**Product**
A floor-mounted, six-axis jointed robot arm for arc welding.

**Who needs it, and why**
Fabrication shops weld brackets and frames in small cells. They need an arm that carries a torch along a seam and reaches between clamps and fixtures.

**Volume**
- 600 a year

**Load and reach**
- 5 kg at the tool face; its centre of mass lies up to 100 mm ahead of the face and 80 mm off the axis
- A 12 kg wire feeder rides on the arm near the elbow
- 1411 mm from the base axis to the wrist centre
- Mass up to 140 kg

**Motion**
- Base rotation at least ±140°, torch tilt ±115°, torch roll ±300°
- At least 130°/s at the base and 600°/s in torch roll
- Repeatability ±0.1 mm at the tool face

**Access**
- With the wrist straight, the last 250 mm passes between fixtures 160 mm apart

**Safety and environment**
- The arm holds its position when power fails
- Base, shoulder and elbow have mechanical limits just beyond their programmed travel
- IP54; welding spatter and dust

**Must fit**
- Tool face: ISO 9409-1-40-4-M6
- Floor plate: four M12 studs on a 242 mm square, and two 10 mm locating pins 270 mm apart
- Separate control cabinet with 400 V motor drives and 24 V outputs; its motor cable and data cable plug in at the base

## Design

**What the arm has to hold**

1. **The stretched arm sizes the shoulder.** I budget 15 kg for the link, 26 kg for the forearm with its motors, and 6 kg for the wrist. With the arm level, the moment about A2 is:
   - link: 15 × 9.81 × 0.3 = 44 N·m
   - forearm: 26 × 9.81 × 0.6 = 153 N·m
   - wrist: 6 × 9.81 × 1.2 = 71 N·m
   - torch: 50 N × 1.45 m = 72 N·m
   - feeder: 120 N × 0.6 m = 72 N·m

   The sum is about 412 N·m. Tipping the forearm down some 40° swings the masses above the elbow axis farther out. I estimate that their moment about A3 then grows from 77 to 105 N·m, so A2 sees about 440 N·m at worst.

2. **The torch sizes the wrist.** Its lever about the tilt axis is √(215² + 80²) = 229 mm, so it asks 11.5 N·m. The head adds about 2 N·m.

**Where the reach comes from**

3. **The shoulder stands 180 mm ahead of the base axis.** A 600 mm link and a forearm of 620 mm, raised 120 mm, give 180 + 600 + √(620² + 120²) = 1411 mm. With the shoulder on the base axis, the wrist centre would lie 1411 mm from A2 instead of 1231 mm.

4. **The link stands on one side.** A two-sided link would have to pass outside the A2 motor, which reaches 216 mm past the centre plane. The reducer's angular-contact bearings take the tilting moment instead. The link is a closed box about 130 × 90 mm with 8 mm walls. At a peak of 1200 N·m it sees some 15 MPa.

**A hand that passes between fixtures**

5. **The three wrist motors sit behind the elbow.** A 72 mm motor in each cheek, outside the 56 mm slot for the head, would make the hand 200 mm wide. Belts in the cheeks bring it to 141 mm over the cover screws.

6. **Three coaxial shafts carry the drives forward.** Tubes of 25 mm and 15 mm at their seats turn A4 and A5, and an 8 mm rod turns A6. The rod runs at 6000 rpm. On its end bearings alone, 574 mm apart, it would whirl near 2950 rpm. Two small bearings inside the middle tube cut the longest span to 267 mm and lift that to about 13,600 rpm.

7. **Mitre gears come before the reducers.** Backlash of 0.22 mm in the A5 pair becomes 0.22/15 × 22/18 ÷ 100 × 115 = 0.02 mm at the tool face. Each of the six gears has its own shim.

**Torque and speed, axis by axis**

8. **Cycloidal reducers drive the main axes, strain-wave reducers the wrist.** The motors' rated speed, which is power over torque, allows these axis speeds, on A6 to within 1%.

| Axis | Motor, ratio | Rated output | Speed |
|---|---|---|---|
| A1, A2 | 5 N·m, 119:1 | 475 N·m | 154°/s |
| A3 | 2.4 N·m, 89:1 | 170 N·m | 228°/s |
| A4 | 0.8 N·m, 80:1 | 44 N·m | 343°/s |
| A5 | 0.8 N·m, 22:18 belt, 100:1 | 16 N·m | 384°/s |
| A6 | 0.8 N·m, 50:1 | 11 N·m | 721°/s |

   A2 keeps 8% over its worst static load only if my budgeted masses hold. A3 needs about 105 N·m at worst. The 22:18 belt lets the A5 motor run at 5240 rpm while its reducer's input turns at 6400.

9. **The reducers need a current limit.** A wrist motor peaks at 0.8 × 4/1.4 = 2.3 N·m. Through 50:1 that is 115 N·m, against the A6 reducer's 23 N·m peak. The A2 motor could give 5 × 12/4 × 119 = 1785 N·m, against a peak of 1200 N·m. The cabinet must cap all six axes.

10. **Each motor has a brake that closes without current.** At A2 it holds 8 × 119 = 952 N·m.

**Stops and cables**

11. **Pins meet polyurethane buffers.** A1 touches about 2° past its range, and A2, A3 and A5 at 2.5°. One end of A3 uses a cast pad instead of a pin, and on A5 the head itself meets the buffers. A4 and A6 have no hard stop.

12. **The A1 cables lie in a rolling loop round the base's neck.** Motor and reducer fill the axis; a hollow centre would need the motor alongside and another gear stage. The loop is 730 mm long, rolls on an acetal liner and sits behind a removable sheet drum.

13. **Beyond the column the cables run outside in a 33 mm conduit.** It can be inspected without opening a casting, at the price of tight bends. No cable crosses the wrist.

**How the pieces are made**

- **Base, column, link, forearm, fork, head, wrist covers:** A356-T6, sand cast and milled. Their hollow forms suit cores, and 600 sets a year are few for steel dies. Casting asks for draft and for 2 mm of stock on the main machined faces. Bought motors and reducers already take about 59 kg, so iron is too heavy here.
- **Boxes and data lid:** A356, sand cast. **Console:** ductile iron, sand cast.
- **Wrist housing, head cap, motor brackets, pulleys and small bearing carriers:** 6061-T6, turned and then milled. 
- **Clamps, holders and gauge holder:** 6061-T6 flat bar, milled.
- **Shafts, trunnion, tool flange:** C45, turned or ground from bar or tube. Fast shafts are induction hardened to 55 HRC under their lip seals.
- **Stop block:** milled C45. **Stop pins:** turned 42CrMo4.
- **Drum, cable guide, power box lid:** DC01 sheet, laser cut; the drum is rolled and the guide folded.
- **Loop liner and saddle:** laser-cut acetal; the saddle is bent hot.
- **Shims:** laser-cut stainless strip, but for one bought ring. **Gaskets:** die-cut NBR.
- **Resolver board:** FR4, in the data box.
- **Bought:** motors, reducers, mitre gears, belts, bearings, seals, buffers, gauge cartridges and connectors.

**Order of assembly**

1. Fit console, drain pipe, stop block, saddle and liner to the base.
2. Fit the A1 and A2 drives to the column, and bolt it down from inside the base.
3. Bolt on the link, then the forearm with its A3 drive.
4. Build the wrist on the bench with all three shafts. Try each mitre pair dry and shim it to 0.15–0.22 mm of backlash.
5. Slide the wrist into the forearm and fit its twelve M5 screws.
6. Fit the rear belts and motors. Slide the A4 and A5 motors in their slots until the belts are taut, checking through two windows.
7. Fit boxes, board and harness, then close the drum. Fill with oil and set the zeros.

For service, the wrist leaves as one unit once the rear drives are released. The side covers open onto the fork's belts.

**Check against the brief**

| Target | Verdict |
|---|---|
| 5 kg torch, 12 kg feeder | A5 met statically, about 13.5 of 16 N·m. A2 not shown: about 440 of 475 N·m, so link, forearm and wrist must be weighed; duty cycle and bearing loads to be worked out |
| Reach 1411 mm | Met |
| Mass up to 140 kg | Met, 127 kg |
| Base ±140°, tilt ±115°, roll ±300° | Met: ±155°, ±130°, ±350° |
| Base 130°/s, roll 600°/s | Met at motor rating, with the other wrist axes still: 154°/s and about 716°/s |
| ±0.1 mm | To be tested |
| 160 mm gap | Met, 141 mm |
| Hold without power | Met by brake rating: A2 952 N·m against 440, A3 356 against 105, A5 106 against 13.5 |
| Mechanical limits | Met in position. At 154°/s the stretched arm's 51 kg·m² or so brings about 185 J to one A1 buffer; buffer capacity and the stops' stress must be worked out on all three axes, then tested |
| IP54 | To be tested; against spatter the conduit needs a resistant jacket, which isn't in the model yet |
| Tool face, floor plate, cabinet plugs | Met: four M6 on a 40 mm circle; 14 mm holes on 242 mm, 10 mm holes 270 mm apart; both sockets at the base |

**Weak spots**

- The outer conduit is a wearing part. Over full travel I estimate that it flexes as if bent to 47 mm at the shoulder, where 117 mm is usual. It needs a wider loop there, or a replacement interval that the buyer has yet to agree.
- The A1 loop comes down to an estimated 55 mm radius and flexes as if bent to 49 mm, where its cables want 54 mm. It needs cables rated for 49 mm, or a taller base and drum; the first arm must then show how it lies near its ends.
- All six reducers depend on the cabinet's current limits for their protection. I must still ask the buyer whether it can set them.
- Some deep casting edges need deburring by hand before painting.

design.py (build123d, millimetres) builds the pieces and their assembly, and ends with product, the parts list, where each made piece names the folder of its shop programs. Its other words: bodies: what moves as one, the first standing still; joins: how the copies of a body hold; joints: a tree, each at 0 in the pose drawn; couples: gears, screws, belts and cables; order: each copy with the way it comes from, and how far; show: about six seconds of the product at work; stands: false if it is held, hung or bolted down; mounted: what a wall, door or bench holds; carries: the load of its use; yearly: how many are made in a year; spec: the ratings, loads, sizes and flows of such a product; drives: what moves each axis; tools: tool points with their payload; harnesses: wires and cables with their ends, holds and runs, cut to length. Part 1 of 5:

FILE: design.py
"""Six-axis arc-welding robot: 5 kg payload, 1411 mm reach."""
import functools
import math
from bisect import bisect
from collections import defaultdict, namedtuple
from contextlib import contextmanager
from itertools import accumulate

from build123d import *


# ---- Axes
SHOULDER_X, SHOULDER_Z, LINK, ELBOW_RISE, FOREARM, HAND = 180, 400, 600, 120, 620, 115
POSE = {"A1": 10, "A2": -135, "A3": 144.5, "A4": 0, "A5": 12, "A6": 0}
RANGE = {"A1": (-155, 155), "A2": (-180, 65), "A3": (-15, 158), "A4": (-350, 350), "A5": (-130, 130), "A6": (-350, 350)}
SPEED = {"A1": 154, "A2": 154, "A3": 228, "A4": 343, "A5": 384, "A6": 721}
ZERO = {"A1": -30, "A2": -90, "A3": 110}  # here the gauge's pin drops into its notch; axes 4 to 6 at 0
OVERRUN = 2.5  # degrees from the end of a range to its buffer

# ---- House sizes
STOCK, DRAFT, LEAD_IN, PLAY, TIGHT, SHEET = 2, 1.5, 0.5, 0.04, 0.01, 2
EDGE_BREAK = 0.3  # on cut edges that a hand meets; on the castings it is milled, and not drawn
SNUG, SLIP = 0.009, 0.02  # ground shafts: over size under a bearing (m5), under size in a hub
GASKET, LID_GASKET, SQUEEZED = 0.5, 1, 0.8  # flat rubber seals, and the share of their thickness that is left when fitted
PITCH = {3: 0.5, 4: 0.7, 5: 0.8, 6: 1, 8: 1.25, 10: 1.5, 12: 1.75, 16: 1.5, 20: 1.5, 25: 1.5}  # M16 to M25: fine threads, as EN 60423
CLEAR = {3: 3.4, 4: 4.5, 5: 5.5, 6: 6.6, 8: 9, 10: 11, 12: 14}
LOCK_WASHER = 1.2  # DIN 6798 A, pressed
WASHERS, DOWELS = {5: (5.3, 10, 1), 8: (8.4, 16, 1.6), 10: (10.5, 20, 2)}, {4: 12, 6: 16, 8: 20, 12: 40}  # ISO 7089: bore, across, thickness; ISO 2338: length
DOWEL_FLOAT = 0.5  # room each way for a dowel in a slot that points at a pilot or at another dowel
COILED_PIN, PIN_SPRING = (3, 16), 0.08  # ISO 8750, and how far it is drawn into its hole
RAMP = (2, 2.5)  # the 22 degree lead-in of a seal's land, DIN 3760: how much smaller it starts, and its length
LAND_HRC, LAND_SKIN = 55, 0.8  # a fast shaft is induction hardened so deep under its lip seal, DIN 3760
SHIM = 0.5  # shims come in steps of 0.05 up to 1; the middle one is drawn
SLIT, CROSS_SLIT = 2.5, 1  # of a clamp hub
CORD, CORD_GROOVE = 1.5, (1.2, 2)  # O-rings in the wrist, and the depth and width of their grooves, ISO 3601-2
GAUGE_STUD, GAUGE_PIN, GAUGE_GAP, NOTCH_DEPTH = 6, 16, 0.5, 1.5
GAUGE_REACH = GAUGE_PIN + GAUGE_GAP
EAR, EAR_FOOT = [(-26.5, -17, 3), (13, -13, 11), (13, 13, 11), (-26.5, 17, 3), (-24, 0, 30)], 10.5  # a cast ear round a gauge cartridge
Buffer = namedtuple("Buffer", "d height thread stud")
MAIN_BUFFER, ELBOW_BUFFER, WRIST_BUFFER = Buffer(40, 35, 10, 14), Buffer(25, 25, 6, 10), Buffer(16, 8, 4, 6)
HEAD = {3: (5.5, 2.5), 4: (7, 3), 5: (8.5, 4), 6: (10, 5), 8: (13, 6), 10: (16, 8)}  # ISO 4762: across, key
Bearing = namedtuple("Bearing", "bore d width ring")
BEARINGS = {688: Bearing(8, 16, 5, 10.6), 608: Bearing(8, 22, 7, 12.5), 6802: Bearing(15, 24, 5, 17.9), 6200: Bearing(10, 30, 9, 16.4),
            6202: Bearing(15, 35, 11, 21.4), 6805: Bearing(25, 37, 7, 28.8), 6005: Bearing(25, 47, 12, 32)}  # ISO 15

# ---- Servo motors, IEC 60072 flanges; a socket is (behind the flange, above the case, aside, plug)
Plug = namedtuple("Plug", "d length thread")
PLUGS = {"M23": Plug(26, 56, 23), "M17": Plug(21, 58, 17), "M12": Plug(15, 38, 12)}
Servo = namedtuple("Servo", "side length flange pilot pcd screw shaft shaft_length key plug_way sockets")
MAIN_MOTOR = Servo(110, 220, 12, 95, 130, 8, 19, 40, 6, (0, 1, 0), ((156, 22, 0, "M23"), (196, 22, 0, "M23")))
ELBOW_MOTOR = Servo(90, 190, 10, 80, 100, 6, 16, 35, 5, (0, -1, 0), ((130, 20, 0, "M23"), (166, 20, 0, "M23")))
WRIST_MOTOR = Servo(72, 158, 8, 60, 75, 5, 14, 30, 5, (0, 0, 1), ((82, 30, -10, "M17"), (130, 24, 16, "M12")))
MOTOR_PITCH, MOTOR_X, SOCKET_THREAD = 80, -111, 8
MOTOR_SEAL = (30, 7)  # across and wide: the lip seal in the pilot of a motor that faces its reducer's oil
CASE_SCREWS = [(-24, -4), (24, -4), (16, -98)]  # heads on the side of a wrist motor's case
BRACKET_T, TAKE_UP, KEYWAY = 6, 1.5, 2.3  # a belt motor's bracket, its travel each way, and the depth of a DIN 6885 keyway in a hub

# ---- Cycloidal reducers, measured from the flange's seat toward the output
Cyclo = namedtuple("Cyclo", "d spigot flange_d flange pcd screws screw nose carrier face out_pcd out_screws out_screw floor motor_gap ratio")
MAIN_GEAR = Cyclo(160, 12, 200, 24, 180, 16, 8, 60, 130, 66, 104, 12, 10, 22, 34, 119)
ELBOW_GEAR = Cyclo(118, 10, 150, 18, 134, 16, 6, 40, 94, 46, 72, 10, 8, 16, 28, 89)
PILOT, CARRIER_RING = 4, 50

# ---- Base, drum and boxes
FOOT, FOOT_CORNER, FOOT_R, FOOT_T, ANCHORS, ANCHOR = 324, 144, 24, 13, 242, 12
DRUM_R, DRUM_T, DRUM_Z, DRUM_GAP, DRUM_END, DRUM_NOTCH = 152, 3, (14, 212), 0.2, 168, (31, 113)
DRUM_SEAM, DRUM_PULL, DRUM_SCREWS, FRONT_SCREW, DRUM_SCREW_Z = 50, 59, (62, 120), 28, 25  # a side shell is pulled off at this angle, between its two anchors
FLOOR_T, RIM_TOP, RIM_SWEEP, NECK_R, BASE_WALL, LOCATING_SPAN = 22, 35, 294, (92, 70), 9, 270
BUTTRESS_X, BUTTRESS_W, BUTTRESS_TOP, BASE_EARTHS = -155, 64, 147, (122, (226, 238))  # the buttress carries the stop of axis 1
DRAIN_ANGLE, DRAIN_Z, DRAIN_SEAT, DRAIN_PIPE, DRAIN_HOLE = 210, 138, 75, 63, 20
CONSOLE_W, CONSOLE_Z, CONSOLE_FRONT, SLANT, TONGUE_T = 150, (18, BUTTRESS_TOP - 1), -158, 32, 10
CONSOLE_SCREWS, BONDING_SCREW = [(-123, -61), (-123, 61)], (-170, 34)
POWER_BOX = [(-304, 37, 5), (-245, 10, 5), (-169, 62, 5), (-161, 148, 5), (-221, 170, 5)]
POWER_BOX_DEPTH, POWER_PORT, BOX_WALL, BOX_FLOOR = 123, (-222, 78), 5, 6
POWER_BOX_SCREWS = [(-262, 48), (-190, 108), (-207, 132)]
POWER_LID_SCREWS = [(-291, 40), (-246, 20), (-177, 67), (-170, 141), (-217, 159)]
POWER_LID_WINDOW, BOX_EARTH = [(-280, 42, 5), (-247, 28, 5), (-184, 71, 5), (-178, 136, 5), (-214, 150, 5)], (-186, 84, 10)
DATA_BOX, DATA_BOX_AT, DATA_LID, DATA_PORT = (160, 120, 68), (-250, 35, 94), 20, (-48, 0, 44, 64)
MOTOR_CABLE, RESOLVER_CABLE, EARTH_D, GRIP = 7.2, 5.4, 4.2, 0.6  # across
Grommet = namedtuple("Grommet", "hole pcd start cables")
POWER_GROMMET, DATA_GROMMET = Grommet(42, 26, 270 - SLANT, [EARTH_D] + [MOTOR_CABLE] * 6), Grommet(34, 19, 0, [RESOLVER_CABLE] * 6)
GROMMET_LIP, GROMMET_Z = 3, (-4, BOX_FLOOR + 2)
BOARD, BOARD_X, BOARD_Z, BOARD_HOLES = (86, 84, 1.6), 15, 14, (76, 74)
HAN, HAN_HOLES, HAN_CUT, HOOD = (140, 43, 28), (130, 32), (112, 35), (120, 43, 76)  # industrial connector, size 24 B, EN 175301-801
MODULE = (14.6, 31, 8)  # its six inserts, one for each motor: pitch, length, and the height of their backs
STOP_R, STOP_BAR, A1_BUFFER, PIN, PIN_COLLAR, PIN_STUD, PIN_FLATS = 185, (-200, -83, 55, 60), (-178, 37), (20, 44), (30, 6), (16, 24), 27
STOP_STEP, STOP_SCREWS, STOP_DOWELS = (-151, 20), [(x, y) for x in (-136, -95) for y in (-18, 18)], [(-138, 0), (-93, 0)]
LOOP_CLIP, CONDUIT, LOOP_LOW, LOOP_HIGH = 27, 33, (124, (126, 112)), (122, (124, 138))  # the radius and angles of each pair of clips
LINER_R, LINER_ENDS, LINER_SCREWS, SADDLE_X, SADDLE_Z, SADDLE_R = (100, 139), (-112, 104), (106, (-107, 99)), (-148, -100), (2, 32), 6  # the loop glides on these

# ---- Column; a row is (height, radius of the cone, x and radius of the nose)
PLATE_R, PLATE_Z, PLATE_REAR, SHOULDER_R, SHOULDER_Y, SHOULDER_BACK, WELL_R, COLUMN_WALL = 158, (215, 229), -192, 113, -38, 30, 78, 9
COLUMN_ROWS = [(221, 112, 105, 48), (250, 106, 128, 38), (280, 102, 165, 32), (310, 97, 200, 29), (340, 92, 226, 28), (372, 86, 240, 27)]
CABLE_SLOT, EYE_Z, EARTH_STUDS, EARTH_Y, CLIP_Z = (-138, 48, 130), 522, [(-20, 288), (2, 288)], -104, 224
GUIDE = [(PLATE_REAR + SHEET, 45), (PLATE_REAR + SHEET, -40), (-166, -92), (-108, -52, 3), (-162, -30, 10), (-162, 45, 4)]
GUIDE_Z, GUIDE_SCREWS, BAND_CLIP, LEAD_CLIP = 282, 50, (140, 251, 43), (148, 112, 112)  # a clip: radius and angle of its screw, and the way of its foot
PLATE_SCREW, A2_STOP, A2_STOP_Y = (266, 220.5), (131, 246), -78
A1_GAUGE_R, A2_GAUGE_AT, A1_FILLER, A2_OIL_R = 161, (129, 123), (106, 240), 67

# ---- Link arm; a row is (x, half width, inner y, outer y, fullness inside and outside)
LINK_ROWS = [(-88, 88, 118, 194, 6, 6), (20, 87, 118, 200, 5, 6), (110, 80, 120, 208, 4, 4.2), (210, 71, 122, 214, 3.2, 2.8), (310, 66, 122, 214, 3, 2.4),
             (410, 65, 122, 205, 3.2, 2.6), (500, 66, 120, 190, 4, 4.2), (580, 67, 118, 178, 5, 6), (667, 67, 118, 174, 6, 6)]
LINK_PARTING, LINK_WALL, HUB_R, RECESS_D, CORE_HOLES, CORE_HOLE = 150, 8, (76, 63), (138, 104), (200, 420), 40
CLAMP, CLAMP_X, CLAMP_Y, CLAMP_HOLES = (76, 68, 25), 310, -215, (62, 54)
LINK_CROWN, LINK_FACET, OIL_BOSS, HUB_BOSS = 6, [(-100, 193), (310, 219, 1200), (540, 182, 600), (680, 173)], 24, (48, 6)  # the facet runs along the outer side
LINK_LUGS = [[(106, 120, 3), (127, 108, 8), (154, 70, 10), (146, 56, 6), (100, 56, 4), (84, 75, 3)],
             [(137, -84, 3), (157, -62, 8), (127, -30, 8), (103, -48, 3)],
             [(509, -11, 3), (480, -27, 3), (477, -2, 8), (493, 23, 3), (522, 32, 3), (524, 5, 6)]]  # they carry the buffers of axes 2 and 3
LUG_Y, NOTCH_Y, LINK_EARTHS = -92, (-88, -90), (240, 264)

# ---- Forearm; a row is (x, half width, underside, top, fullness)
ARM_ROWS = [(-118, 118, -42, 42, 6), (-70, 118, -43, 45, 5.5), (-25, 114, -45, 51, 4.6), (30, 92, -48, 57, 3.2), (80, 70, -51, 56, 2.5),
            (130, 57, -52, 53, 2.2), (200, 51, -51, 51, 2), (250, 53, -53, 53, 2), (300, 61, -61, 61, 2), (342, 64, -64, 64, 2)]
ARM_END, ARM_WALL, ARM_BORE, ELBOW_R, ELBOW_Y, ELBOW_BACK, PAD_Z, BELLY_X, BELLY_PAD_Y = 333, 7, 80, 81, -60, 16, 68, 120, -68
WRIST_SPIGOT, WRIST_PCD, WRIST_GRIP, WRIST_SCREWS = 96, 114, 12, (-22.5, 0, 22.5)
WRIST_POCKETS, POCKET_R, POCKET_LENGTH = range(45, 360, 90), 48, 70
HOLDER, HOLDER_AT, HOLDER_SCREWS, HOLDER_SPAN, A3_STOP = (56, 60, 24), (153, -60), [(104, -49), (104, -71)], 50, (102, -106)
A3_PAD, A3_GAUGE_AT, A3_OIL_R, ARM_EARTH, BELT_WINDOW = (-80, -44), (101, 290), 53.5, (102, -108), (25, 53, 52)  # a window: thread, aside, height of its pad
WINDOW_PAD, BLANKING_PLUG = 34, (7, 30, 3)  # the plug's thread length, and its head across and high

# ---- Wrist inside
BELT_PITCH, BELT_WIDTH, BELT_BACK, BELT_LINE, GROOVE, GROOVE_DEPTH, TOOTH_TIP = 5, 9, 1.7, 0.57, 3.2, 2.2, 0.5  # HTD 5M, ISO 13050
REAR_TEETH, A5_TEETH, A6_TEETH = 24, (22, 18), 18
A5_CENTRES, A6_CENTRES, MITRE_TEETH, MITRE_BACK, MITRE_FACE = 137.2, 127.3, 20, 25, 6
A5_APEX, A6_APEX = FOREARM - A5_CENTRES, FOREARM - A6_CENTRES
FORK_X = A5_APEX - MITRE_BACK - BEARINGS[6202].width
Wave = namedtuple("Wave", "d flange_d flange pcd screws screw output out_pcd ratio")
ROLL_GEAR, HAND_GEAR = Wave(90, 120, 10, 111, 16, 4, 100, 88, 80), Wave(56, 70, 5, 63, 6, 3, 44, 36, 50)
TILT_GEAR = HAND_GEAR._replace(ratio=100)
HOUSING_END, HOUSING_D, HAND_GEAR_SEAT, HAND_GEAR_SHAFT = 420, (128, 121), 17, 15
FORK_R, FORK_SIDE, FORK_GAP, FORK_SLOT_X, FORK_SCREW_X, FORK_SCREWS = 58, 48, 28, 531, 458, (-21, 0, 21)
CHEEK = [(-168, 46, 9), (-148, 46, 60), (-100, 37, 150), (-60, 37, 120), (-14, 45, 60), (45, 45, 44)]  # from the wrist centre
COVER_SCREWS = [(-158, 39), (-85, 32), (2, 40), (40, 0), (2, -40), (-85, -32), (-158, -39)]
BELT_ROOM = [(-163, -27, 26), (29, -27, 26), (29, 27, 26), (-163, 27, 26)]
COVER_H, COVER_ROOM, COVER_SEAT = 20, 16, 18
IDLER_AT, IDLER_THROW, IDLER_COLLAR, IDLER_SET = (-70, 9.5), 2.5, 1.5, {"A5": 6, "A6": -8}  # the eccentric's screw from the wrist centre; its angle as set
A5_STOP, A6_GAUGE_X, FORK_PLUG, HEAD_PLUG_R = 84, 101.5, (490, 33), 44
A5_GAUGE_R, A5_EAR, A5_EAR_Y = 58, [(-22, -15), (9, -8, 7), (9, 8, 7), (-22, 15)], 35  # the gauge stands on an ear ahead of the far cover
A4_GAUGE_R, GAUGE_PAD_R, GAUGE_BAR, GAUGE_SCREW_X, GAUGE_DOWELS = 56, 60.3, (392, 446, 25, 12), 404, [(-8, 0), (8, 0)]
HEAD_ROWS = [(-48, 26, 48, 5), (8, 26, 47, 5), (30, 26, 41, 4.5), (48, 26, 37, 3.4), (62, 29, 39, 2.4), (74, 37, 42, 2), (84, 43, 44, 2), (96, 44, 44, 2)]
HEAD_SIDE, HEAD_END, HEAD_ROOM, CAP_END, CAP_D, CAP_PCD, TILT_FACE = 27, 88, 34, 109, 86, 78, 23
TRUNNION, TRUNNION_Y, TILT_BEARING, ROD_BEARING = 49, (17, 38, 41), Bearing(50, 65, 7, 55), Bearing(8, 12, 3.5, 9.4)
CARTRIDGE, CARTRIDGE_FLANGE, CARTRIDGE_PCD, CARTRIDGE_END, SPACER = 34, 50, 42, 45, 7
RING_SEAT, WRIST_RINGS = (CARTRIDGE + 2 * CORD_GROOVE[0], CORD_GROOVE[1]), {"Cartridge": CARTRIDGE, "Sleeve": 27.5, "Bearing": 23.5}
ROD, MIDDLE_TUBE, OUTER_TUBE, SHOULDER, STEADY_DEPTH = 8, (15, 11), (25, 21), 2, 130  # the rod runs in a bearing this far inside each end of the middle tube
CROSS_SEAL, ROD_SEAL, TUBE_SEAL, PINION_SEAL = (12, 18, 5), (ROD, 12, 3), (18, 30, 5), (16, 24, 5)  # lip seals round the mitre gears' oil
BELT_Y, A5_PULLEY_X, PULLEY_FACE, SHAFT_PULLEY, PULLEY_GAP, FLOAT = 54.5, -56, 11, 24, 1.5, 1
A4_PULLEY_X = A5_PULLEY_X + SHAFT_PULLEY + PULLEY_GAP
BELT_X = {"A4": A4_PULLEY_X + 6, "A5": A5_PULLEY_X + 6}
COUPLING_D, COUPLING_HUB, COUPLING_LENGTH = 30, 11, 35
FLANGE_D, FLANGE_T, FLANGE_PCD, FLANGE_RECESS = 50, 15, 40, 25  # ISO 9409-1-40-4-M6

WORLD = Location()
BASE = Rot(0, 0, POSE["A1"])
UPPER = Pos(SHOULDER_X, 0, SHOULDER_Z) * Rot(0, POSE["A2"], 0)
ARM = UPPER * Pos(LINK, 0, 0) * Rot(0, POSE["A3"], 0) * Pos(0, 0, ELBOW_RISE)
NOSE = ARM * Pos(FOREARM, 0, 0) * Rot(0, POSE["A5"], 0)
FLIP = Rot(180, 0, 0)
SUBTRACT, INTERSECT = Mode.SUBTRACT, Mode.INTERSECT


# ---- Work planes, by the way that they look
def top(z, x=0, y=0):
    return Plane((x, y, z), (1, 0, 0), (0, 0, 1))


def under(z, x=0, y=0):
    return Plane((x, y, z), (1, 0, 0), (0, 0, -1))


def near(y, x=0, z=0):
    return Plane((x, y, z), (1, 0, 0), (0, -1, 0))


def far(y, x=0, z=0):
    return Plane((x, y, z), (1, 0, 0), (0, 1, 0))


def front(x, y=0, z=0):
    return Plane((x, y, z), (0, 1, 0), (1, 0, 0))


def rear(x, y=0, z=0):
    return Plane((x, y, z), (0, 1, 0), (-1, 0, 0))


def radial(r, angle, z):
    return Plane((*polar(r, angle), z), (0, 0, 1), (*polar(1, angle), 0))


def far_round(y, r, angle, centre):
    """At r and angle round a level axis through centre (x, z); its x points away from that axis."""
    (x, z), (u, w) = polar(r, angle, centre), polar(1, angle)
    return Plane((x, y, z), (u, 0, w), (0, 1, 0))


def polar(r, angle, centre=(0, 0)):
    return centre[0] + r * math.cos(math.radians(angle)), centre[1] + r * math.sin(math.radians(angle))


def circle(pcd, count, start=None):
    """Points on a pitch circle; they straddle the x axis unless a start is given."""
    return [polar(pcd / 2, (180 / count if start is None else start) + 360 * k / count) for k in range(count)]


def corners(w, h, *r):
    return [(i * w / 2, j * h / 2, *r) for i, j in ((1, 1), (-1, 1), (-1, -1), (1, -1))]


# ---- Sketches and plain solids
def outline(points):
    """A face through corners (x, y) or (x, y, radius)."""
    edges, ends = [], []
    if sum(a[0] * b[1] - a[1] * b[0] for a, b in zip(points, points[1:] + points[:1])) < 0:
        points = points[::-1]
    for before, here, after in zip(points[-1:] + points[:-1], points, points[1:] + points[:1]):
        p, r = Vector(here[:2]), here[2] if len(here) > 2 else 0
        u, v = (Vector(before[:2]) - p).normalized(), (Vector(after[:2]) - p).normalized()
        half = math.radians(u.get_angle(v)) / 2
        ends.append((p + u * (r / math.tan(half)), p + v * (r / math.tan(half))))
        if r:
            edges.append(Edge.make_three_point_arc(ends[-1][0], p + (u + v).normalized() * (r / math.sin(half) - r), ends[-1][1]))
    edges += [Edge.make_line(a[1], b[0]) for a, b in zip(ends, ends[1:] + ends[:1]) if (a[1] - b[0]).length > 1e-5]
    return Face(Wire.combine(edges, 1e-4)[0])


def prism(points, z0, z1, at=Plane.XY):
    return at.location * Solid.extrude(Pos(0, 0, z0) * outline(points), (0, 0, z1 - z0))


def drafted(points, up, down=0, at=Plane.XY, draft=DRAFT):
    """An outline drawn from the parting plane to one side or both, with draft."""
    halves = [Solid.extrude_taper(outline(points), (0, 0, up), draft)]
    if down:
        halves.append(Solid.extrude_taper(outline(points), (0, 0, down), draft).mirror(Plane.XY))
    return at.location * (halves[0].fuse(halves[1]) if down else halves[0])


def pocket(points, deep, at, draft=DRAFT):
    """The core of a cast cup: its room, with a rounded floor, and its print on the other side of the parting."""
    core = drafted(points, deep, 20, draft=draft)
    return at.location * core.fillet(2, core.edges().group_by(Axis.Z)[-1])


def turned(profile, at=Plane.XY):
    """A solid of revolution through corners (diameter, z) or (diameter, z, radius)."""
    return at.location * Solid.revolve(Plane.XZ * outline([(p[0] / 2, *p[1:]) for p in profile]), 360, Axis.Z)


def rod(d, z0, z1, at=Plane.XY, bore=0):
    return turned([(bore, z0), (d, z0), (d, z1), (bore, z1)], at)


def boss(d, z0, z1, at=Plane.XY, r=0, draft=DRAFT):
    """A round boss with draft, d across at its free end z1."""
    return turned([(0, z0), (d + 2 * math.tan(math.radians(draft)) * abs(z1 - z0), z0), (d, z1, r), (0, z1)], at)


def hexagon(flats):
    return circle(flats / math.cos(math.pi / 6), 6, 0)


# ---- Machined features. Each lies on a work plane and goes down from it; "over" is the metal that is cleared above the plane.
Facing = namedtuple("Facing", "name on w h over", defaults=(5,))
Seat = namedtuple("Seat", "name on d depth over cored fit at island", defaults=(0, 0, False, ((0, 0),), 0))
BackFace = namedtuple("BackFace", "name on d depth through")
Window = namedtuple("Window", "name on w h r depth over", defaults=(0,))
Holes = namedtuple("Holes", "name on at d depth ream", defaults=(False,))
Taps = namedtuple("Taps", "name on at d depth")
Slot = namedtuple("Slot", "name on width depth")
Rim = namedtuple("Rim", "name on d depth sweep")
Notch = namedtuple("Notch", "name on length")
Slit = namedtuple("Slit", "name on start end depth")
SideCut = namedtuple("SideCut", "name on start end depth")


def tap_drill(taps):
    return taps.d - PITCH[taps.d], taps.depth + 2 * PITCH[taps.d]


def point_of(d):
    return d / 2 * math.tan(math.radians(20))


def removed(f):
    """The solids that a feature takes away."""
    if isinstance(f, Facing):
        return [prism(corners(f.w, f.h), 0, f.over, f.on)]
    if isinstance(f, Window):
        return [prism(corners(f.w, f.h, f.r), -f.depth, f.over, f.on)]
    if isinstance(f, Slot):
        return [prism(corners(f.width + 2 * DOWEL_FLOAT, f.width, f.width / 2), -f.depth, 0, f.on)]
    if isinstance(f, Rim):
        section = outline([(f.d / 2, 0), (f.d / 2, -f.depth), (f.d / 2 + 2 * STOCK, -f.depth), (f.d / 2 + 2 * STOCK, 0)])
        return [f.on.location * Rot(0, 0, -f.sweep / 2) * Solid.revolve(Plane.XZ * section, f.sweep, Axis.Z)]
    if isinstance(f, BackFace):
        return [rod(f.d, -f.depth, 0, f.on)]
    if isinstance(f, Slit):
        return [prism([(f.start, -SLIT / 2), (f.end, -SLIT / 2), (f.end, SLIT / 2), (f.start, SLIT / 2)], -f.depth, 0, f.on)]
    if isinstance(f, SideCut):
        return [prism([(f.start, -f.end), (f.end, -f.end), (f.end, f.end), (f.start, f.end)], -f.depth, 0, f.on)]
    if isinstance(f, Notch):
        mouth, root = (Pos(0, 0, r - NOTCH_DEPTH) * outline(corners(f.length + 2 * r, 2 * r, r)).outer_wire() for r in (NOTCH_DEPTH + GAUGE_GAP, PLAY))
        return [f.on.location * Solid.make_loft([root, mouth], ruled=True)]
    if isinstance(f, Seat):
        mouth = [(f.d, -LEAD_IN), (f.d + 2 * LEAD_IN, 0)] if f.fit and not f.over else [(f.d, f.over)]
        profile = [(f.island, -f.depth), (f.d, -f.depth), *mouth, (f.island, f.over)]
    elif isinstance(f, Holes):
        profile = [(0, -f.depth - point_of(f.d)), (f.d, -f.depth), (f.d, 0), (0, 0)]
    else:
        core, deep = tap_drill(f)
        profile = [(0, -deep - point_of(core)), (core, -deep), (core, -f.depth), (f.d, -f.depth), (f.d, 0), (0, 0)]
    tool = turned(profile)
    return [place * tool for place in places(f)]


def places(f, lift=0):
    return [f.on.location * Pos(x, y, lift) for x, y in f.at]


def machine(features):
    """Cuts the features from the part that is being built."""
    add([solid for f in features for solid in removed(f)], mode=SUBTRACT)


def gear_seat(name, on, gear, motor):
    """Spigot, motor pilot and bolt circle of a main axis, all cut from the reducer's side."""
    floor = gear.spigot + 2
    return [Seat(f"{name} reducer spigot", on, gear.d, floor, cored=motor.pilot - 10, fit=True),
            Seat(f"{name} motor pilot", on.offset(-floor), motor.pilot, gear.motor_gap - floor + 3, cored=motor.pilot - 10, fit=True),
            Taps(f"{name} reducer screws", on, circle(gear.pcd, gear.screws), gear.screw, 2.4 * gear.screw)]


def motor_taps(name, on, motor, depth):
    return Taps(f"{name} motor screws", on, circle(motor.pcd, 4), motor.screw, depth)


def gear_core(on, gear, motor, well, length, draft=DRAFT):
    """The core through a gear seat and the motor's well behind it, with a print at each end."""
    d, pilot, floor, face = gear.d - 8, motor.pilot - 8, -gear.spigot, -gear.motor_gap - STOCK
    return turned([(0, 36), (d - 2, 26), (d, floor, 3), (pilot, floor), (pilot, face), (well, face, 2),
                   (well - 2 * length * math.tan(math.radians(draft)), face - length), (0, face - length - 10)], on)


def dowel_holes(name, on, at, d):
    return Holes(name, on, at, d, DOWELS[d] / 2 + 1.5, ream=True)


def hole_and_slot(pair):
    """A piece that comes off two dowels: a reamed hole locates it, and a slot that points at this hole clocks it."""
    return [pair._replace(at=pair.at[:1]), Slot("dowel slot", Plane(pair.on.location * Pos(*pair.at[1])), pair.d + SLIP, pair.depth)]


def carrier_seat(name, on, gear, island=0):
    """The pilot centres a reducer's carrier, a radial slot clocks it by its dowel, and a bolt circle holds it; the plane is the carrier's face."""
    return [Seat(f"{name} carrier pilot", on.offset(PILOT), gear.carrier, PILOT, fit=True, island=island),
            Slot(f"{name} dowel slot", Plane(on.location * Pos(gear.out_pcd / 2, 0)), gear.screw + SLIP, DOWELS[gear.screw] / 2 + 1.5),
            Holes(f"{name} carrier screws", on, circle(gear.out_pcd, gear.out_screws), CLEAR[gear.out_screw], gear.floor + 4)]


def buffer_tap(name, buffer, centre, r, angle, sense, y, striker):
    """The seat of a buffer that is met at r and angle round a level axis. sense: 1 if the striker comes with a rising angle; striker: how far its face leads."""
    (x, z), (u, w) = polar(striker + buffer.height, angle + 90 * sense, polar(r, angle, centre)), polar(1, angle - 90 * sense)
    return Taps(name, Plane((x, y, z), (0, 1, 0), (u, 0, w)), [(0, 0)], buffer.thread, buffer.stud + 2 * PITCH[buffer.thread])


def gauge_ear(gauge):
    x, y, z = gauge.on.origin
    return drafted(EAR, EAR_FOOT - y, at=Plane((x, 0, z), gauge.on.x_dir, (0, -1, 0)))


def ear_cuts(gauge):
    return [Seat("room for the probe", gauge.on, 30, 0, over=2 - gauge.on.origin.Y, cored=1), gauge]


Hub = namedtuple("Hub", "bore d start end screw offset seat")  # a clamp hub; its screw lies offset from the axis, the head seated that far from the slit


def hub_screw(h):
    return near(-h.seat, h.offset, (h.start + h.end) / 2)


def hub_cuts(h, collar=1):
    """Two slits free the jaws of a clamp hub, and a screw across the first draws them shut."""
    r, on, wide = h.d / 2, hub_screw(h), HEAD[h.screw][0] + 0.5
    chord = math.sqrt(r * r - (h.offset - wide / 2) ** 2)
    return [Window("clamp screw's seat", on.shift_origin(on.origin + (4, 0, 0)), wide + 8, wide, wide / 2 - 0.1, 0, over=chord - h.seat + 0.5),
            Holes("clamp screw's hole", on, [(0, 0)], CLEAR[h.screw], h.seat), Taps("clamp screw", on, [(0, 0)], h.screw, round(h.seat + chord + 1)),
            Slit("slit", top(h.end + collar), h.bore / 2 - 2, r + 2, h.end + collar - h.start + CROSS_SLIT / 4), SideCut("cross slit", top(h.start), -h.bore / 4, r + 1, CROSS_SLIT)]


def clip_foot(d):
    """From the middle of a cable clip to its screw."""
    return d / 2 + 10


# ---- Sculpted bodies
def cross_section(x, y0, y1, z0, z1, n, mid, slope, side):
    """The outline across X at x: y0 to y1 wide at height mid, z0 to z1 high. n: 2 an ellipse, 3 full, 6 nearly square; (above, below) if they differ. Both halves lean in from mid by slope, the draft."""
    y, half, edges = (y0 + y1) / 2, (y1 - y0) / 2, []
    for high, power in zip((z1 - mid, z0 - mid), n if isinstance(n, tuple) else (n, n)):
        if abs(high) < 1e-6:
            edges.append(Edge.make_line((x, y1, mid), (x, y0, mid)))
            continue
        lean = min(slope * abs(high), 0.6 * half)
        turns = [k * math.pi / 400 for k in range(401)]
        rise = [abs(math.sin(t)) ** (2 / power) if 0 < k < 400 else 0 for k, t in enumerate(turns)]
        fine = [Vector(x, y + (half - lean * r) * math.copysign(abs(math.cos(t)) ** (2 / power), math.cos(t)), mid + high * r) for t, r in zip(turns, rise)]
        run = [0, *accumulate((b - a).length for a, b in zip(fine, fine[1:]))]
        spots = [(bisect(run, s := run[-1] * k / 12) - 1, s) for k in range(1, 12)]
        points = [fine[0], *(fine[i] + (fine[i + 1] - fine[i]) * ((s - run[i]) / (run[i + 1] - run[i])) for i, s in spots), fine[-1]]
        ways = [Vector(0, -lean, way * high).normalized() * (run[-1] / 12) for way in (1, -1)]
        edges.append(Edge.make_spline(points, ways, parameters=list(range(13)), scale=False))
    return Wire([edges[side < 0], Edge.make_line((x, y0, mid), (x, y1, mid))] if side else edges)


def rounded(s, depth, how):
    """Rows that close the end s over depth: a "dome", a barrel about "y" or "z" (which narrows at its tip, for draft), or "flat" with an edge of that radius."""
    x, y0, y1, z0, z1, n, mid = s
    y, out = (y0 + y1) / 2, []
    for f in (0.12, 0.2, 0.3, 0.4, 0.5, 0.6, 0.7, 0.8, 0.87, 0.93, 0.97, 0.99, 1):
        fy, fz = {"dome": (f, f), "y": (1, f), "z": (f, 1 - (1 - f) ** 4 * 1.3), "flat": (1, 1)}[how]
        edge = abs(depth) * (1 - f) * (how == "flat")
        out.append((x + depth * (1 - math.sqrt(1 - f * f)), y + (y0 - y) * fy + edge, y + (y1 - y) * fy - edge, mid + (z0 - mid) * fz + edge, mid + (z1 - mid) * fz - edge, n, mid))
    return out


def even(rows):
    """Rows at even steps, on curves that pass through the given ones and never overshoot them: a loft through uneven sections bulges."""
    flat = [(*r[:5], *(r[5] if isinstance(r[5], tuple) else (r[5], r[5])), r[6]) for r in rows]
    steps = [math.hypot(b[0] - a[0], max(abs(v - u) for u, v in zip(a[1:5], b[1:5]))) for a, b in zip(flat, flat[1:])]
    rates = [[(v - u) / h for u, v in zip(a, b)] for a, b, h in zip(flat, flat[1:], steps)]
    slopes = [rates[0], *([2 * p * q / (p + q) if p * q > 0 else 0 for p, q in zip(a, b)] for a, b in zip(rates, rates[1:])), rates[-1]]
    out, count = [], min(max(round(sum(steps) / 15), 20), 40)
    for i in range(count):
        s, k = i * sum(steps) / (count - 1), 0
        while k < len(steps) - 1 and s > steps[k]:
            s, k = s - steps[k], k + 1
        t, h = s / steps[k], steps[k]
        r = [(1 + 2 * t) * (1 - t) ** 2 * a + t * (1 - t) ** 2 * h * p + t * t * (3 - 2 * t) * b + t * t * (t - 1) * h * q for a, b, p, q in zip(flat[k], flat[k + 1], slopes[k], slopes[k + 1])]
        out.append((*r[:5], (r[5], r[6]), r[7]))
    return out


def laid(rows, wall, start, end, past):
    rows = [(*r[:5], r[5] if len(r) > 5 else 2.5, r[6] if len(r) > 6 else (r[3] + r[4]) / 2) for r in rows]
    if wall:
        slope = lambda k, i: (rows[min(k + 1, len(rows) - 1)][i] - rows[max(k - 1, 0)][i]) / (rows[min(k + 1, len(rows) - 1)][0] - rows[max(k - 1, 0)][0])
        rows = [(r[0], *(r[i] + wall * math.hypot(1, slope(k, i)) * (1 if i % 2 else -1) for i in range(1, 5)), *r[5:]) for k, r in enumerate(rows)]
    for way, how in ((1, start), (-1, end)):
        first, rest = (rows[0], rows[1:]) if way > 0 else (rows[-1], rows[-2::-1])
        first = (first[0] + way * (wall if how else -past * bool(wall)), *first[1:])
        rows = ((rounded(first, way * max(how[0] - wall, 1), how[1]) if how else [first]) + rest)[::way]
    return even(rows)


def body(rows, wall=0.0, start=None, end=None, side=0, past=1.0, draft=1.5, at=Plane.XY):
    """A smooth solid along X through rows (x, y0, y1, z0, z1, n, mid); n and mid may be left off; mid = z0 (a flat bottom) is for solid bodies with square or dome ends only.
    start, end: (depth, "dome", "y", "z" or "flat") closes that end inside the first or last x, round or with an edge radius, and the next row lies further in than depth; None cuts it square and leaves it open.
    With wall: the room inside, which runs past an open end. side: 1 or -1 gives only what lies above or below mid; a room then reaches 1 past it, so that a half shell is the one less the other. at: where X, Y and Z lie."""
    rows = [(*r[:6], r[6] - side * bool(wall)) for r in laid(rows, wall, start, end, past)]
    near = [(rows[max(k - 1, 0)], rows[min(k + 1, len(rows) - 1)]) for k in range(len(rows))]
    steep = [min(math.hypot(1, max(abs(b[1] - a[1]), abs(b[2] - a[2])) / (b[0] - a[0])), 4) for a, b in near]
    return Solid.make_loft([at * cross_section(*r, math.tan(math.radians(draft)) * s, side) for r, s in zip(rows, steep)])


# ==== Base
A1_SEAT = under(PLATE_Z[0])
A1_FACE = top(PLATE_Z[0] - MAIN_GEAR.face)
BASE_TOP, BASE_CEILING = A1_FACE.origin.Z + PILOT, A1_FACE.origin.Z - MAIN_GEAR.floor
ANCHOR_HOLES = Holes("anchor holes", top(FOOT_T - STOCK), corners(ANCHORS, ANCHORS), CLEAR[ANCHOR], FOOT_T)
CONSOLE_TAPS = Taps("console screws", top(CONSOLE_Z[0]), CONSOLE_SCREWS, 10, CONSOLE_Z[0] + 6)
LOW_CLIP_TAPS = Taps("loop clip screws", top(FLOOR_T + 1), [polar(LOOP_LOW[0] - clip_foot(LOOP_CLIP), a) for a in LOOP_LOW[1]], 6, 13)
LINER_TAPS = Taps("liner screws", top(FLOOR_T), [polar(LINER_SCREWS[0], a) for a in LINER_SCREWS[1]], 5, 12)
DRUM_TAPS = {shell: [Taps("drum screw", radial(DRUM_R, a, DRUM_SCREW_Z), [(0, 0)], 5, 14) for a in angles]
             for shell, angles in (("Front", (-FRONT_SCREW, FRONT_SCREW)), ("Left", DRUM_SCREWS), ("Right", [-a for a in DRUM_SCREWS]))}
STOP_TAPS = Taps("stop block screws", top(BUTTRESS_TOP), STOP_SCREWS, 10, 23)
STOP_DOWEL_HOLES = dowel_holes("stop block dowels", STOP_TAPS.on, STOP_DOWELS, 12)
BASE_EARTH_TAPS = Taps("earth screws", top(FLOOR_T - STOCK), [polar(BASE_EARTHS[0], a) for a in BASE_EARTHS[1]], 6, 13)
DRAIN_TAP = Taps("oil drain", radial(DRAIN_SEAT, DRAIN_ANGLE, DRAIN_Z), [(0, 0)], 10, 15)
FIXTURE_HOLES = Holes("fixture holes", under(0), [polar(124, side * a) for side in (1, -1) for a in (20, 65, 110)], CLEAR[6], FLOOR_T + 3)  # they hold it on the mill
BASE_CUTS = [
    Facing("sole", under(0), FOOT + 10, FOOT + 10),
    ANCHOR_HOLES._replace(on=under(0), depth=FOOT_T + 3), FIXTURE_HOLES, CONSOLE_TAPS._replace(on=under(0)),
    Holes("holes for the foundation's locating pins", under(0), circle(LOCATING_SPAN, 2), 10, 14, ream=True),
    Seat("screw seats", under(BASE_CEILING), 126, 0, over=8),
    Facing("top of the neck", top(BASE_TOP), 170, 170),
    *carrier_seat("A1", A1_FACE, MAIN_GEAR),
    Holes("oil sump", A1_FACE, [(0, 0)], 12, A1_FACE.origin.Z - DRAIN_Z + 3),
    Window("top of the buttress", top(BUTTRESS_TOP, STOP_BAR[1] - 36), 80, BUTTRESS_W + 20, 11, 0, over=4), STOP_TAPS, STOP_DOWEL_HOLES,
    *[Window("console pad", top(CONSOLE_Z[0], -143, side * 68), 74, 38, 11, 0, over=4) for side in (1, -1)],
    Rim("seat of the drum", top(RIM_TOP), 2 * DRUM_R, RIM_TOP - DRUM_Z[0] + 0.5, RIM_SWEEP),  # it holds the shells upright
    Seat("clip seats", LOW_CLIP_TAPS.on, 18, 0, over=8, at=LOW_CLIP_TAPS.at),
    Seat("washer seats", ANCHOR_HOLES.on, 28, 0, over=3, at=ANCHOR_HOLES.at),
    Seat("earth seats", BASE_EARTH_TAPS.on, 21, 0, over=3, at=BASE_EARTH_TAPS.at),
    BASE_EARTH_TAPS, LOW_CLIP_TAPS, LINER_TAPS]
BASE_PORTS = [*sum(DRUM_TAPS.values(), []), DRAIN_TAP, Holes("oil channel", DRAIN_TAP.on, [(0, 0)], 6, DRAIN_SEAT)]


def buttress(inset=0):
    x, y, r = BUTTRESS_X + inset, BUTTRESS_W / 2 - inset, 12 - inset / 2
    return [(-40, y), (x, y, r), (x, -y, r), (-40, -y)]


@functools.cache
def base_skin():
    bulge = FOOT / 2 + 3
    foot = [p for a in range(0, 360, 90) for p in ((*polar(bulge, a), 600), (*polar(FOOT_CORNER * math.sqrt(2), a + 45), FOOT_R))]
    with BuildPart() as part:
        add(turned([(0, 10), (2 * (DRUM_R + STOCK) + 1, 10), (2 * (DRUM_R + STOCK), RIM_TOP, 2), (2 * DRUM_R - 16, RIM_TOP, 2), (2 * DRUM_R - 18, FLOOR_T, 4),
                    (2 * NECK_R[0] - 2, FLOOR_T, 10), (2 * NECK_R[1], BASE_TOP + STOCK, 2), (0, BASE_TOP + STOCK)]))  # rim for the drum, floor and neck
        add(drafted(corners(120, 184, 4), 35, at=under(40, -162)), mode=SUBTRACT)
        add(drafted(foot, FOOT_T + STOCK, at=top(-STOCK), draft=3))
        add(drafted(buttress(), BUTTRESS_TOP + STOCK - 10, at=top(10), draft=1.1))
        add([drafted(corners(40, 24, 8), CONSOLE_Z[0] + STOCK - 10, at=top(10, -131, side * 63)) for side in (1, -1)])
        add([boss(16, -10, STOCK, Plane(p)) for p in places(LOW_CLIP_TAPS)])
    return part.part


def base_room():
    mouth = 2 * (NECK_R[0] - BASE_WALL) + 4
    with BuildPart() as part:
        add(turned([(0, -30), (mouth - 4, -30), (mouth, -STOCK), (MAIN_GEAR.carrier - 5, BASE_CEILING - STOCK, 3), (0, BASE_CEILING - STOCK)]))
        add(drafted(buttress(BASE_WALL + 1), BUTTRESS_TOP - 30, 26, top(-STOCK), 1.1))
    return part.part


def make_base():
    with BuildPart() as part:
        add(base_skin())
        add(base_room(), mode=SUBTRACT)
        machine(BASE_CUTS + BASE_PORTS)
    return part.part


# ==== Console: the cable tunnel behind the drum, which carries both boxes and straddles the base's buttress
SLANT_OUT, SLANT_UP = Vector(-math.cos(math.radians(SLANT)), 0, math.sin(math.radians(SLANT))), Vector(math.sin(math.radians(SLANT)), 0, math.cos(math.radians(SLANT)))
DATA_FACE = Plane(DATA_BOX_AT, (0, 1, 0), SLANT_OUT)
DATA_BOX_SCREWS = [(x, y) for x in (-54, 24) for y in (-47, 47)]
DATA_BOX_TAPS = Taps("data box screws", DATA_FACE, DATA_BOX_SCREWS, 5, 15)
POWER_BOX_TAPS = Taps("power box screws", near(-CONSOLE_W / 2), POWER_BOX_SCREWS, 6, 12)
BONDING_TAP = Taps("bonding screw", near(-CONSOLE_W / 2), [BONDING_SCREW], 6, 12)
CONSOLE_CUTS = [
    Facing("power box face", near(-CONSOLE_W / 2, -200, 90), 200, 160),
    Seat("power cable port", near(-CONSOLE_W / 2, *POWER_PORT), 56, 12),
    POWER_BOX_TAPS, BONDING_TAP,
    Facing("underside", under(CONSOLE_Z[0], -200), 200, CONSOLE_W + 10),
    Holes("foot holes", under(CONSOLE_Z[0]), CONSOLE_SCREWS, CLEAR[10], TONGUE_T + 4),
    Facing("top", top(CONSOLE_Z[1], -STOP_R), 84, CONSOLE_W + 10),
    Seat("screw seats", top(CONSOLE_Z[0] + TONGUE_T), 21, 0, over=5, at=CONSOLE_SCREWS),
    Facing("data box face", DATA_FACE.shift_origin(DATA_FACE.origin - Vector(0, DATA_BOX_AT[1], 0)), CONSOLE_W + 10, 190),
    Window("data cable port", DATA_FACE.shift_origin(DATA_FACE.from_local_coords(DATA_PORT[:2])), *DATA_PORT[2:], 11, 12),
    DATA_BOX_TAPS]


@functools.cache
def console_skin():
    low, high = CONSOLE_Z[0] - 4, CONSOLE_Z[1] + 4
    side = [(-296, 28, 6), (-282, low, 6), (-110, low, 4), (-110, 32, 4), (-134, 32, 1), (-134, 110, 6), (CONSOLE_FRONT, 110, 3), (CONSOLE_FRONT, high, 4), (-220, high, 4)]
    return drafted(side, CONSOLE_W / 2 + STOCK, CONSOLE_W / 2 - 1, near(0))


def console_core():
    room = [(-274, 36, 5), (-268, 27, 5), (-150, 27, 5), (-144, 38, 5), (-70, 38, 4), (-70, 101, 4), (-167, 101, 8), (-167, 138, 5), (-211, 138, 5)]
    slot = [(BUTTRESS_X - 5, 0, 3), (-80, 0, 3), (-80, 160, 3), (BUTTRESS_X - 5, 160, 3)]
    with BuildPart() as part:
        add(drafted(room, CONSOLE_W / 2 - 9, CONSOLE_W / 2 - 8, near(0)))
        add(drafted(slot, BUTTRESS_W / 2 + 4, BUTTRESS_W / 2 + 4, near(0)))
    return part.part


def make_console():
    with BuildPart() as part:
        add(console_skin())
        add(console_core(), mode=SUBTRACT)
        machine(CONSOLE_CUTS)
    return part.part


# ==== Power box: carries the motor socket
POWER_RIM = -CONSOLE_W / 2 - POWER_BOX_DEPTH
HAN_FACE = Plane((-259.5, -143, 101), SLANT_UP, SLANT_OUT)
HAN_TAPS = Taps("socket screws", HAN_FACE, corners(*HAN_HOLES), 4, 9)
POWER_LID_TAPS = Taps("lid screws", near(POWER_RIM), POWER_LID_SCREWS, 4, 10)
BOX_EARTH_FACE = near(-CONSOLE_W / 2 - BOX_EARTH[2], *BOX_EARTH[:2])
VENT_TAP = Taps("vent", Plane((-191.7, -93, 157.1), z_dir=(18, 1, 49)), [(0, 0)], 16, 11)
POWER_BOX_CUTS = [
    Facing("back", far(-CONSOLE_W / 2, -232, 90), 160, 170),
    Seat("cable port", far(-CONSOLE_W / 2, *POWER_PORT), POWER_GROMMET.hole, BOX_FLOOR + 3),
    Taps("earth screw", far(-CONSOLE_W / 2, *BOX_EARTH[:2]), [(0, 0)], 5, BOX_EARTH[2] + 4),
    Holes("fixing holes", far(-CONSOLE_W / 2), [(x, -z) for x, z in POWER_BOX_SCREWS], CLEAR[6], BOX_FLOOR + 3),
    Facing("rim", near(POWER_RIM, -232, 90), 160, 170),
    Seat("screw seats", near(-CONSOLE_W / 2 - BOX_FLOOR), 12, 0, over=3, at=POWER_BOX_SCREWS),
    Seat("grommet seat", near(-CONSOLE_W / 2 - BOX_FLOOR, *POWER_PORT), POWER_GROMMET.hole + 2 * GROMMET_LIP + 2, 0, over=3),
    Seat("earth seat", BOX_EARTH_FACE, 16, 0, over=3),
    POWER_LID_TAPS,
    Facing("socket face", HAN_FACE, 180, 140),
    Window("socket opening", HAN_FACE, *HAN_CUT, 4, 11),
    HAN_TAPS]


def power_box_skin():
    return drafted([(x, -z, r) for x, z, r in POWER_BOX], POWER_BOX_DEPTH + 2 * STOCK, at=far(POWER_RIM - STOCK), draft=1.1)


def power_box_room():
    inside = [(-291, 37, 5), (-246, 16, 5), (-174, 65, 5), (-167, 144, 5), (-214, 161, 5)]
    deep = POWER_BOX_DEPTH - BOX_FLOOR
    with BuildPart() as part:
        add(pocket([(x, -z, r) for x, z, r in inside], deep, far(POWER_RIM - STOCK), 1.1))
        add([turned([(0, -21), (16, -21), (15, 0), (20, deep + 1), (0, deep + 1)], far(POWER_RIM - STOCK, *p)) for p in POWER_LID_SCREWS], mode=SUBTRACT)
        add(boss(12, -BOX_EARTH[2], 1.5, BOX_EARTH_FACE), mode=SUBTRACT)
    return part.solids().sort_by(SortBy.VOLUME)[-1]


def make_power_box():
    with BuildPart() as part:
        add(power_box_skin())
        add(power_box_room(), mode=SUBTRACT)
        machine([*POWER_BOX_CUTS, VENT_TAP])
    return part.part


# ==== Data box and its lid: they hold the resolver board
DATA_LID_TAPS = Taps("lid screws", top(DATA_BOX[2]), corners(DATA_BOX[0] - 16, DATA_BOX[1] - 16), 4, 11)
BOARD_TAPS = Taps("board screws", top(BOARD_Z, BOARD_X), corners(*BOARD_HOLES), 3, 8)
DATA_SOCKET = Taps("data socket", front(DATA_BOX[0] / 2 - 2.5, 0, 46), [(0, 0)], 20, 12)
PROBE_SOCKET = Taps("probe socket", rear(2.5 - DATA_BOX[0] / 2, -34, 50), [(0, 0)], 16, 12)

DATA_BOX_CUTS = [
    Facing("back", under(0), DATA_BOX[0] + 6, DATA_BOX[1] + 6),
    Seat("cable port", under(0, *DATA_PORT[:2]), DATA_GROMMET.hole, BOX_FLOOR + 3),
    Holes("fixing holes", under(0), DATA_BOX_SCREWS, CLEAR[5], BOX_FLOOR + 3),
    Facing("rim", top(DATA_BOX[2]), DATA_BOX[0] + 6, DATA_BOX[1] + 6),
    Seat("screw seats", top(BOX_FLOOR), 10, 0, over=3, at=DATA_BOX_SCREWS),
    Seat("grommet seat", top(BOX_FLOOR, *DATA_PORT[:2]), DATA_GROMMET.hole + 2 * GROMMET_LIP + 2, 0, over=3),
    Seat("board seats", BOARD_TAPS.on, 10, 0, over=3, at=BOARD_TAPS.at),
    DATA_LID_TAPS, BOARD_TAPS,
    Seat("data socket seat", DATA_SOCKET.on, 30, 0, over=3), DATA_SOCKET,
    Seat("probe socket seat", PROBE_SOCKET.on, 22, 0, over=3), PROBE_SOCKET]
DATA_LID_CUTS = [
    Facing("rim", under(0), DATA_BOX[0] + 6, DATA_BOX[1] + 6),
    Holes("screw holes", under(0), DATA_LID_TAPS.at, CLEAR[4], DATA_LID - 2),
    Seat("screw seats", top(DATA_LID - 3), 9, 0, over=4, at=DATA_LID_TAPS.at)]


def data_box_skin():
    return drafted(corners(*DATA_BOX[:2], 6), DATA_BOX[2] + 2 * STOCK, at=under(DATA_BOX[2] + STOCK))


def cup_outline():
    w, h = DATA_BOX[0] / 2 - BOX_WALL, DATA_BOX[1] / 2 - BOX_WALL
    quarter = [(w, h - 10, 5), (w - 10, h - 10, 4), (w - 10, h, 5)]
    return [(i * x, j * y, r) for i, j in ((1, 1), (-1, 1), (-1, -1), (1, -1)) for x, y, r in quarter[::i * j]]


def data_box_room():
    with BuildPart() as part:
        add(pocket(cup_outline(), DATA_BOX[2] - BOX_FLOOR, under(DATA_BOX[2] + STOCK)))
        add([boss(8, 0, BOARD_Z + 1.5, top(0, BOARD_X + x, y)) for x, y in BOARD_TAPS.at], mode=SUBTRACT)
        add([drafted(corners(18, 30, 3), DATA_BOX[2] - 5, at=top(0, f.on.origin.X, f.on.origin.Y)) for f in (DATA_SOCKET, PROBE_SOCKET)], mode=SUBTRACT)  # pads for the sockets' threads
    return part.part


def make_data_box():
    with BuildPart() as part:
        add(data_box_skin())
        add(data_box_room(), mode=SUBTRACT)
        machine(DATA_BOX_CUTS)
    return part.part


def data_lid_skin():
    with BuildPart() as part:
        add(drafted(corners(*DATA_BOX[:2], 6), DATA_LID + STOCK, at=top(-STOCK)))
        fillet(part.edges().group_by(Axis.Z)[-1], 3)
    return part.part


def data_lid_room():
    return pocket(cup_outline(), DATA_LID + STOCK - BOX_WALL, top(-STOCK))


def make_data_box_lid():
    with BuildPart() as part:
        add(data_lid_skin())
        add(data_lid_room(), mode=SUBTRACT)
        machine(DATA_LID_CUTS)
    return part.part


# ==== Rotating column
A2_SEAT = near(SHOULDER_Y, SHOULDER_X, SHOULDER_Z)
A2_MOTOR_Y = SHOULDER_Y + MAIN_GEAR.motor_gap
A1_MOTOR_Z = PLATE_Z[0] + MAIN_GEAR.motor_gap
PIN_TAP = (PIN_STUD[0], PIN_STUD[1] + 3)
A1_PIN = Taps("A1 stop pin", A1_SEAT, [(STOP_R, 0)], *PIN_TAP)
A2_PIN = Taps("A2 stop pin", near(A2_STOP_Y), [polar(*A2_STOP, (SHOULDER_X, SHOULDER_Z))], *PIN_TAP)
HIGH_CLIP_TAPS = Taps("loop clip screws", A1_SEAT, [polar(LOOP_HIGH[0] + clip_foot(LOOP_CLIP), -a) for a in LOOP_HIGH[1]], 6, 16)
PLATE_CLIPS = Taps("clip screws", top(CLIP_Z), [polar(r, a) for r, a, _ in (BAND_CLIP, LEAD_CLIP)], 6, 12)
EARTH_TAPS = Taps("earth screws", near(EARTH_Y), EARTH_STUDS, 6, 18)
EYE_TAP = Taps("lifting eye", top(EYE_Z, SHOULDER_X), [(0, 0)], 10, 20)
GUIDE_TAPS = Taps("guide screws", rear(PLATE_REAR, 0, sum(PLATE_Z) / 2), [(-GUIDE_SCREWS / 2, 0), (GUIDE_SCREWS / 2, 0)], 5, 12)
A1_GAUGE = Taps("A1 gauge", top(BUTTRESS_TOP + STOP_BAR[3] + GAUGE_REACH), [polar(A1_GAUGE_R, 180 + ZERO["A1"])], 8, 12)
A2_GAUGE = Taps("A2 gauge", far_round(NOTCH_Y[0] + GAUGE_REACH, *A2_GAUGE_AT, (SHOULDER_X, SHOULDER_Z)), [(0, 0)], 8, EAR_FOOT + 3)
A1_OIL = Taps("A1 oil filler", far(A1_FILLER[0], 0, A1_FILLER[1]), [(0, 0)], 10, 11)  # axis 1 is filled until oil stands in it
A2_OIL = Taps("A2 oil filler and drain", far(A2_MOTOR_Y, SHOULDER_X, SHOULDER_Z), circle(2 * A2_OIL_R, 2), 10, 23)
PLATE_TAP = Taps("screw for a hose clamp", radial(PLATE_R, *PLATE_SCREW), [(0, 0)], 5, 12)
COLUMN_CUTS = [
    Facing("underside", A1_SEAT, 430, 2 * PLATE_R + 10, over=7),
    *gear_seat("A1", A1_SEAT, MAIN_GEAR, MAIN_MOTOR),
    motor_taps("A1", A1_SEAT.offset(-MAIN_GEAR.spigot - 2), MAIN_MOTOR, 25),  # through, above the oil; the screws go in with thread sealant
    BackFace("A1 motor seat", under(A1_MOTOR_Z), 2 * WELL_R - 6, 6, MAIN_MOTOR.pilot),
    Window("cable slot", under(PLATE_Z[0], CABLE_SLOT[0]), *CABLE_SLOT[1:], 20, 16),
    A1_PIN, HIGH_CLIP_TAPS,
    *[Taps(f.name, A1_SEAT, [(x, -y) for x, y in f.at], f.d, 16) for f in (PLATE_CLIPS, A1_GAUGE)],
    Seat("A2 reducer face", A2_SEAT, MAIN_GEAR.flange_d + 3, 0, over=4, cored=MAIN_GEAR.d - 12),
    *gear_seat("A2", A2_SEAT, MAIN_GEAR, MAIN_MOTOR),
    Seat("stop pin seat", A2_PIN.on, 46, 0, over=4, at=A2_PIN.at), A2_PIN,
    Seat("earth seats", EARTH_TAPS.on, 20, 0, over=4, at=EARTH_STUDS), EARTH_TAPS,
    Seat("A2 motor seat", far(A2_MOTOR_Y, SHOULDER_X, SHOULDER_Z), 2 * WELL_R - 4, 0, over=4, cored=MAIN_MOTOR.pilot - 10),
    motor_taps("A2", far(A2_MOTOR_Y, SHOULDER_X, SHOULDER_Z), MAIN_MOTOR, 15),  # blind: oil stands behind this wall
    A2_OIL, *ear_cuts(A2_GAUGE), Seat("filler seat", A1_OIL.on, 18, 0, over=6), A1_OIL,
    Seat("eye seat", EYE_TAP.on, 36, 0, over=4), EYE_TAP,
    Seat("gauge seat", A1_GAUGE.on, 18, 0, over=6, at=A1_GAUGE.at),
    *[Window("clip seat", Plane((*polar(-5, foot, polar(r, a)), CLIP_Z), (*polar(1, foot), 0), (0, 0, 1)), 46, 20, 6, 0, over=6) for r, a, foot in (BAND_CLIP, LEAD_CLIP)],
    Facing("guide face", GUIDE_TAPS.on, 130, 30), GUIDE_TAPS]
COLUMN_PORTS = [Holes("drain and sight hole", radial(106, 223, 303), [(0, 0)], 25, 30), Holes("sight hole", radial(101, 290, 345), [(0, 0)], 25, 24),
                Holes("oil channel", A1_OIL.on, [(0, 0)], 8, A1_FILLER[0] - MAIN_MOTOR.pilot / 2 + 1), PLATE_TAP]


def teardrop(z, r, x, nose):
    """A level section of the column: the cone round the motor, drawn out to the nose under the shoulder."""
    a = math.degrees(math.acos((r - nose) / x))
    p = [Vector(*q, z) for q in (polar(r, a), (-r, 0), polar(r, -a), polar(nose, -a, (x, 0)), (x + nose, 0), polar(nose, a, (x, 0)))]
    return Wire([Edge.make_three_point_arc(*p[:3]), Edge.make_line(p[2], p[3]), Edge.make_three_point_arc(*p[3:]), Edge.make_line(p[5], p[0])])


@functools.cache
def column_skin():
    hub, low, high = near(0, SHOULDER_X, SHOULDER_Z), PLATE_Z[0] - 6, PLATE_Z[1]
    with BuildPart() as part:
        add(rod(2 * PLATE_R, low - 1, high + 1))
        add(prism([(-100, -112), (0, 0), (-100, 121), (PLATE_REAR - STOCK, 52, 20), (PLATE_REAR - STOCK - 1.5, 0), (PLATE_REAR - STOCK, -52, 20)], low - 1, high + 1))
        add(prism([(120, -75), (STOP_R + 38, 0, 20), (120, 75)], low - 1, high + 1))
        add(drafted(corners(500, high - low), 170, 170, near(0, 0, (low + high) / 2), 1.2), mode=INTERSECT)
        add(Solid.make_loft([teardrop(*row) for row in COLUMN_ROWS]))
        add(drafted([(-260, 190), (330, 190), (330, 380), (-10, 380), (-260, 290)], 170, 170, near(0)), mode=INTERSECT)  # the rim falls toward the back
        add(turned([(0, -SHOULDER_BACK), (2 * SHOULDER_R - 2, -SHOULDER_BACK, 5), (2 * SHOULDER_R, 0), (2 * SHOULDER_R - 3, STOCK - SHOULDER_Y, 3), (0, STOCK - SHOULDER_Y)], hub))
        add(boss(MAIN_GEAR.flange_d + 8, 130, STOCK - SHOULDER_Y, hub, draft=8), mode=SUBTRACT)
        add(turned([(0, -14), (40, -14), (28, STOCK), (0, STOCK + 1)], EYE_TAP.on))
        add(prism(corners(82, 42, 21), 6, 80, top(PLATE_Z[0], STOP_R - 20)))  # ties the A1 stop pin into the nose
        add([boss(PIN_COLLAR[0] + 12, 0, STOCK - A2_STOP_Y, near(0, *A2_PIN.at[0])), gauge_ear(A2_GAUGE)])
        add([boss(16, 85, STOCK - EARTH_Y, near(0, *p)) for p in EARTH_STUDS])
    return part.part


@functools.cache
def column_core():
    rows = [(z - 8 * (z > 360), r - COLUMN_WALL, x, nose - COLUMN_WALL) for z, r, x, nose in COLUMN_ROWS]
    with BuildPart() as part:
        add(Solid.make_loft([teardrop(*row) for row in rows]))
        add(rod(2 * SHOULDER_R + 16, -150, 150, A2_SEAT), mode=SUBTRACT)
        add(prism([(-120, A1_MOTOR_Z + STOCK + 4), (115, A1_MOTOR_Z + STOCK + 4), (115, 370), (0, 370), (-120, 327)], -120, 120, near(0)), mode=INTERSECT)
        add(gear_core(A1_SEAT, MAIN_GEAR, MAIN_MOTOR, 2 * WELL_R, 220, 0))
    return part.part


def shoulder_core():
    return gear_core(A2_SEAT, MAIN_GEAR, MAIN_MOTOR, 2 * WELL_R + 18, 85)


def make_column():
    with BuildPart() as part:
        add(column_skin())
        add(column_core(), mode=SUBTRACT)
        add(shoulder_core(), mode=SUBTRACT)
        machine(COLUMN_CUTS + COLUMN_PORTS)
    return part.part


# ==== Link arm
A2_FACE, A3_FACE = far(SHOULDER_Y - MAIN_GEAR.face), far(ELBOW_Y - ELBOW_GEAR.face, LINK)
HUBS = list(zip(("A2", "A3"), (A2_FACE, A3_FACE), (MAIN_GEAR, ELBOW_GEAR), HUB_R, RECESS_D))
HUB_FLOORS = [near(face.origin.Y - gear.floor, face.origin.X) for _, face, gear, _, _ in HUBS]
HUB_OIL = [Taps("oil level plug", floor.offset(HUB_BOSS[1]), [(0, 0)], 10, 11) for floor in HUB_FLOORS]
OIL_HOLES = [Holes("oil hole", f.on.offset(STOCK), f.at, CLEAR[6], 42) for f in HUB_OIL]
PLUG_SEATS = [Seat("face of the boss", f.on, HUB_BOSS[0] + 4, 0, over=3) for f in HUB_OIL]
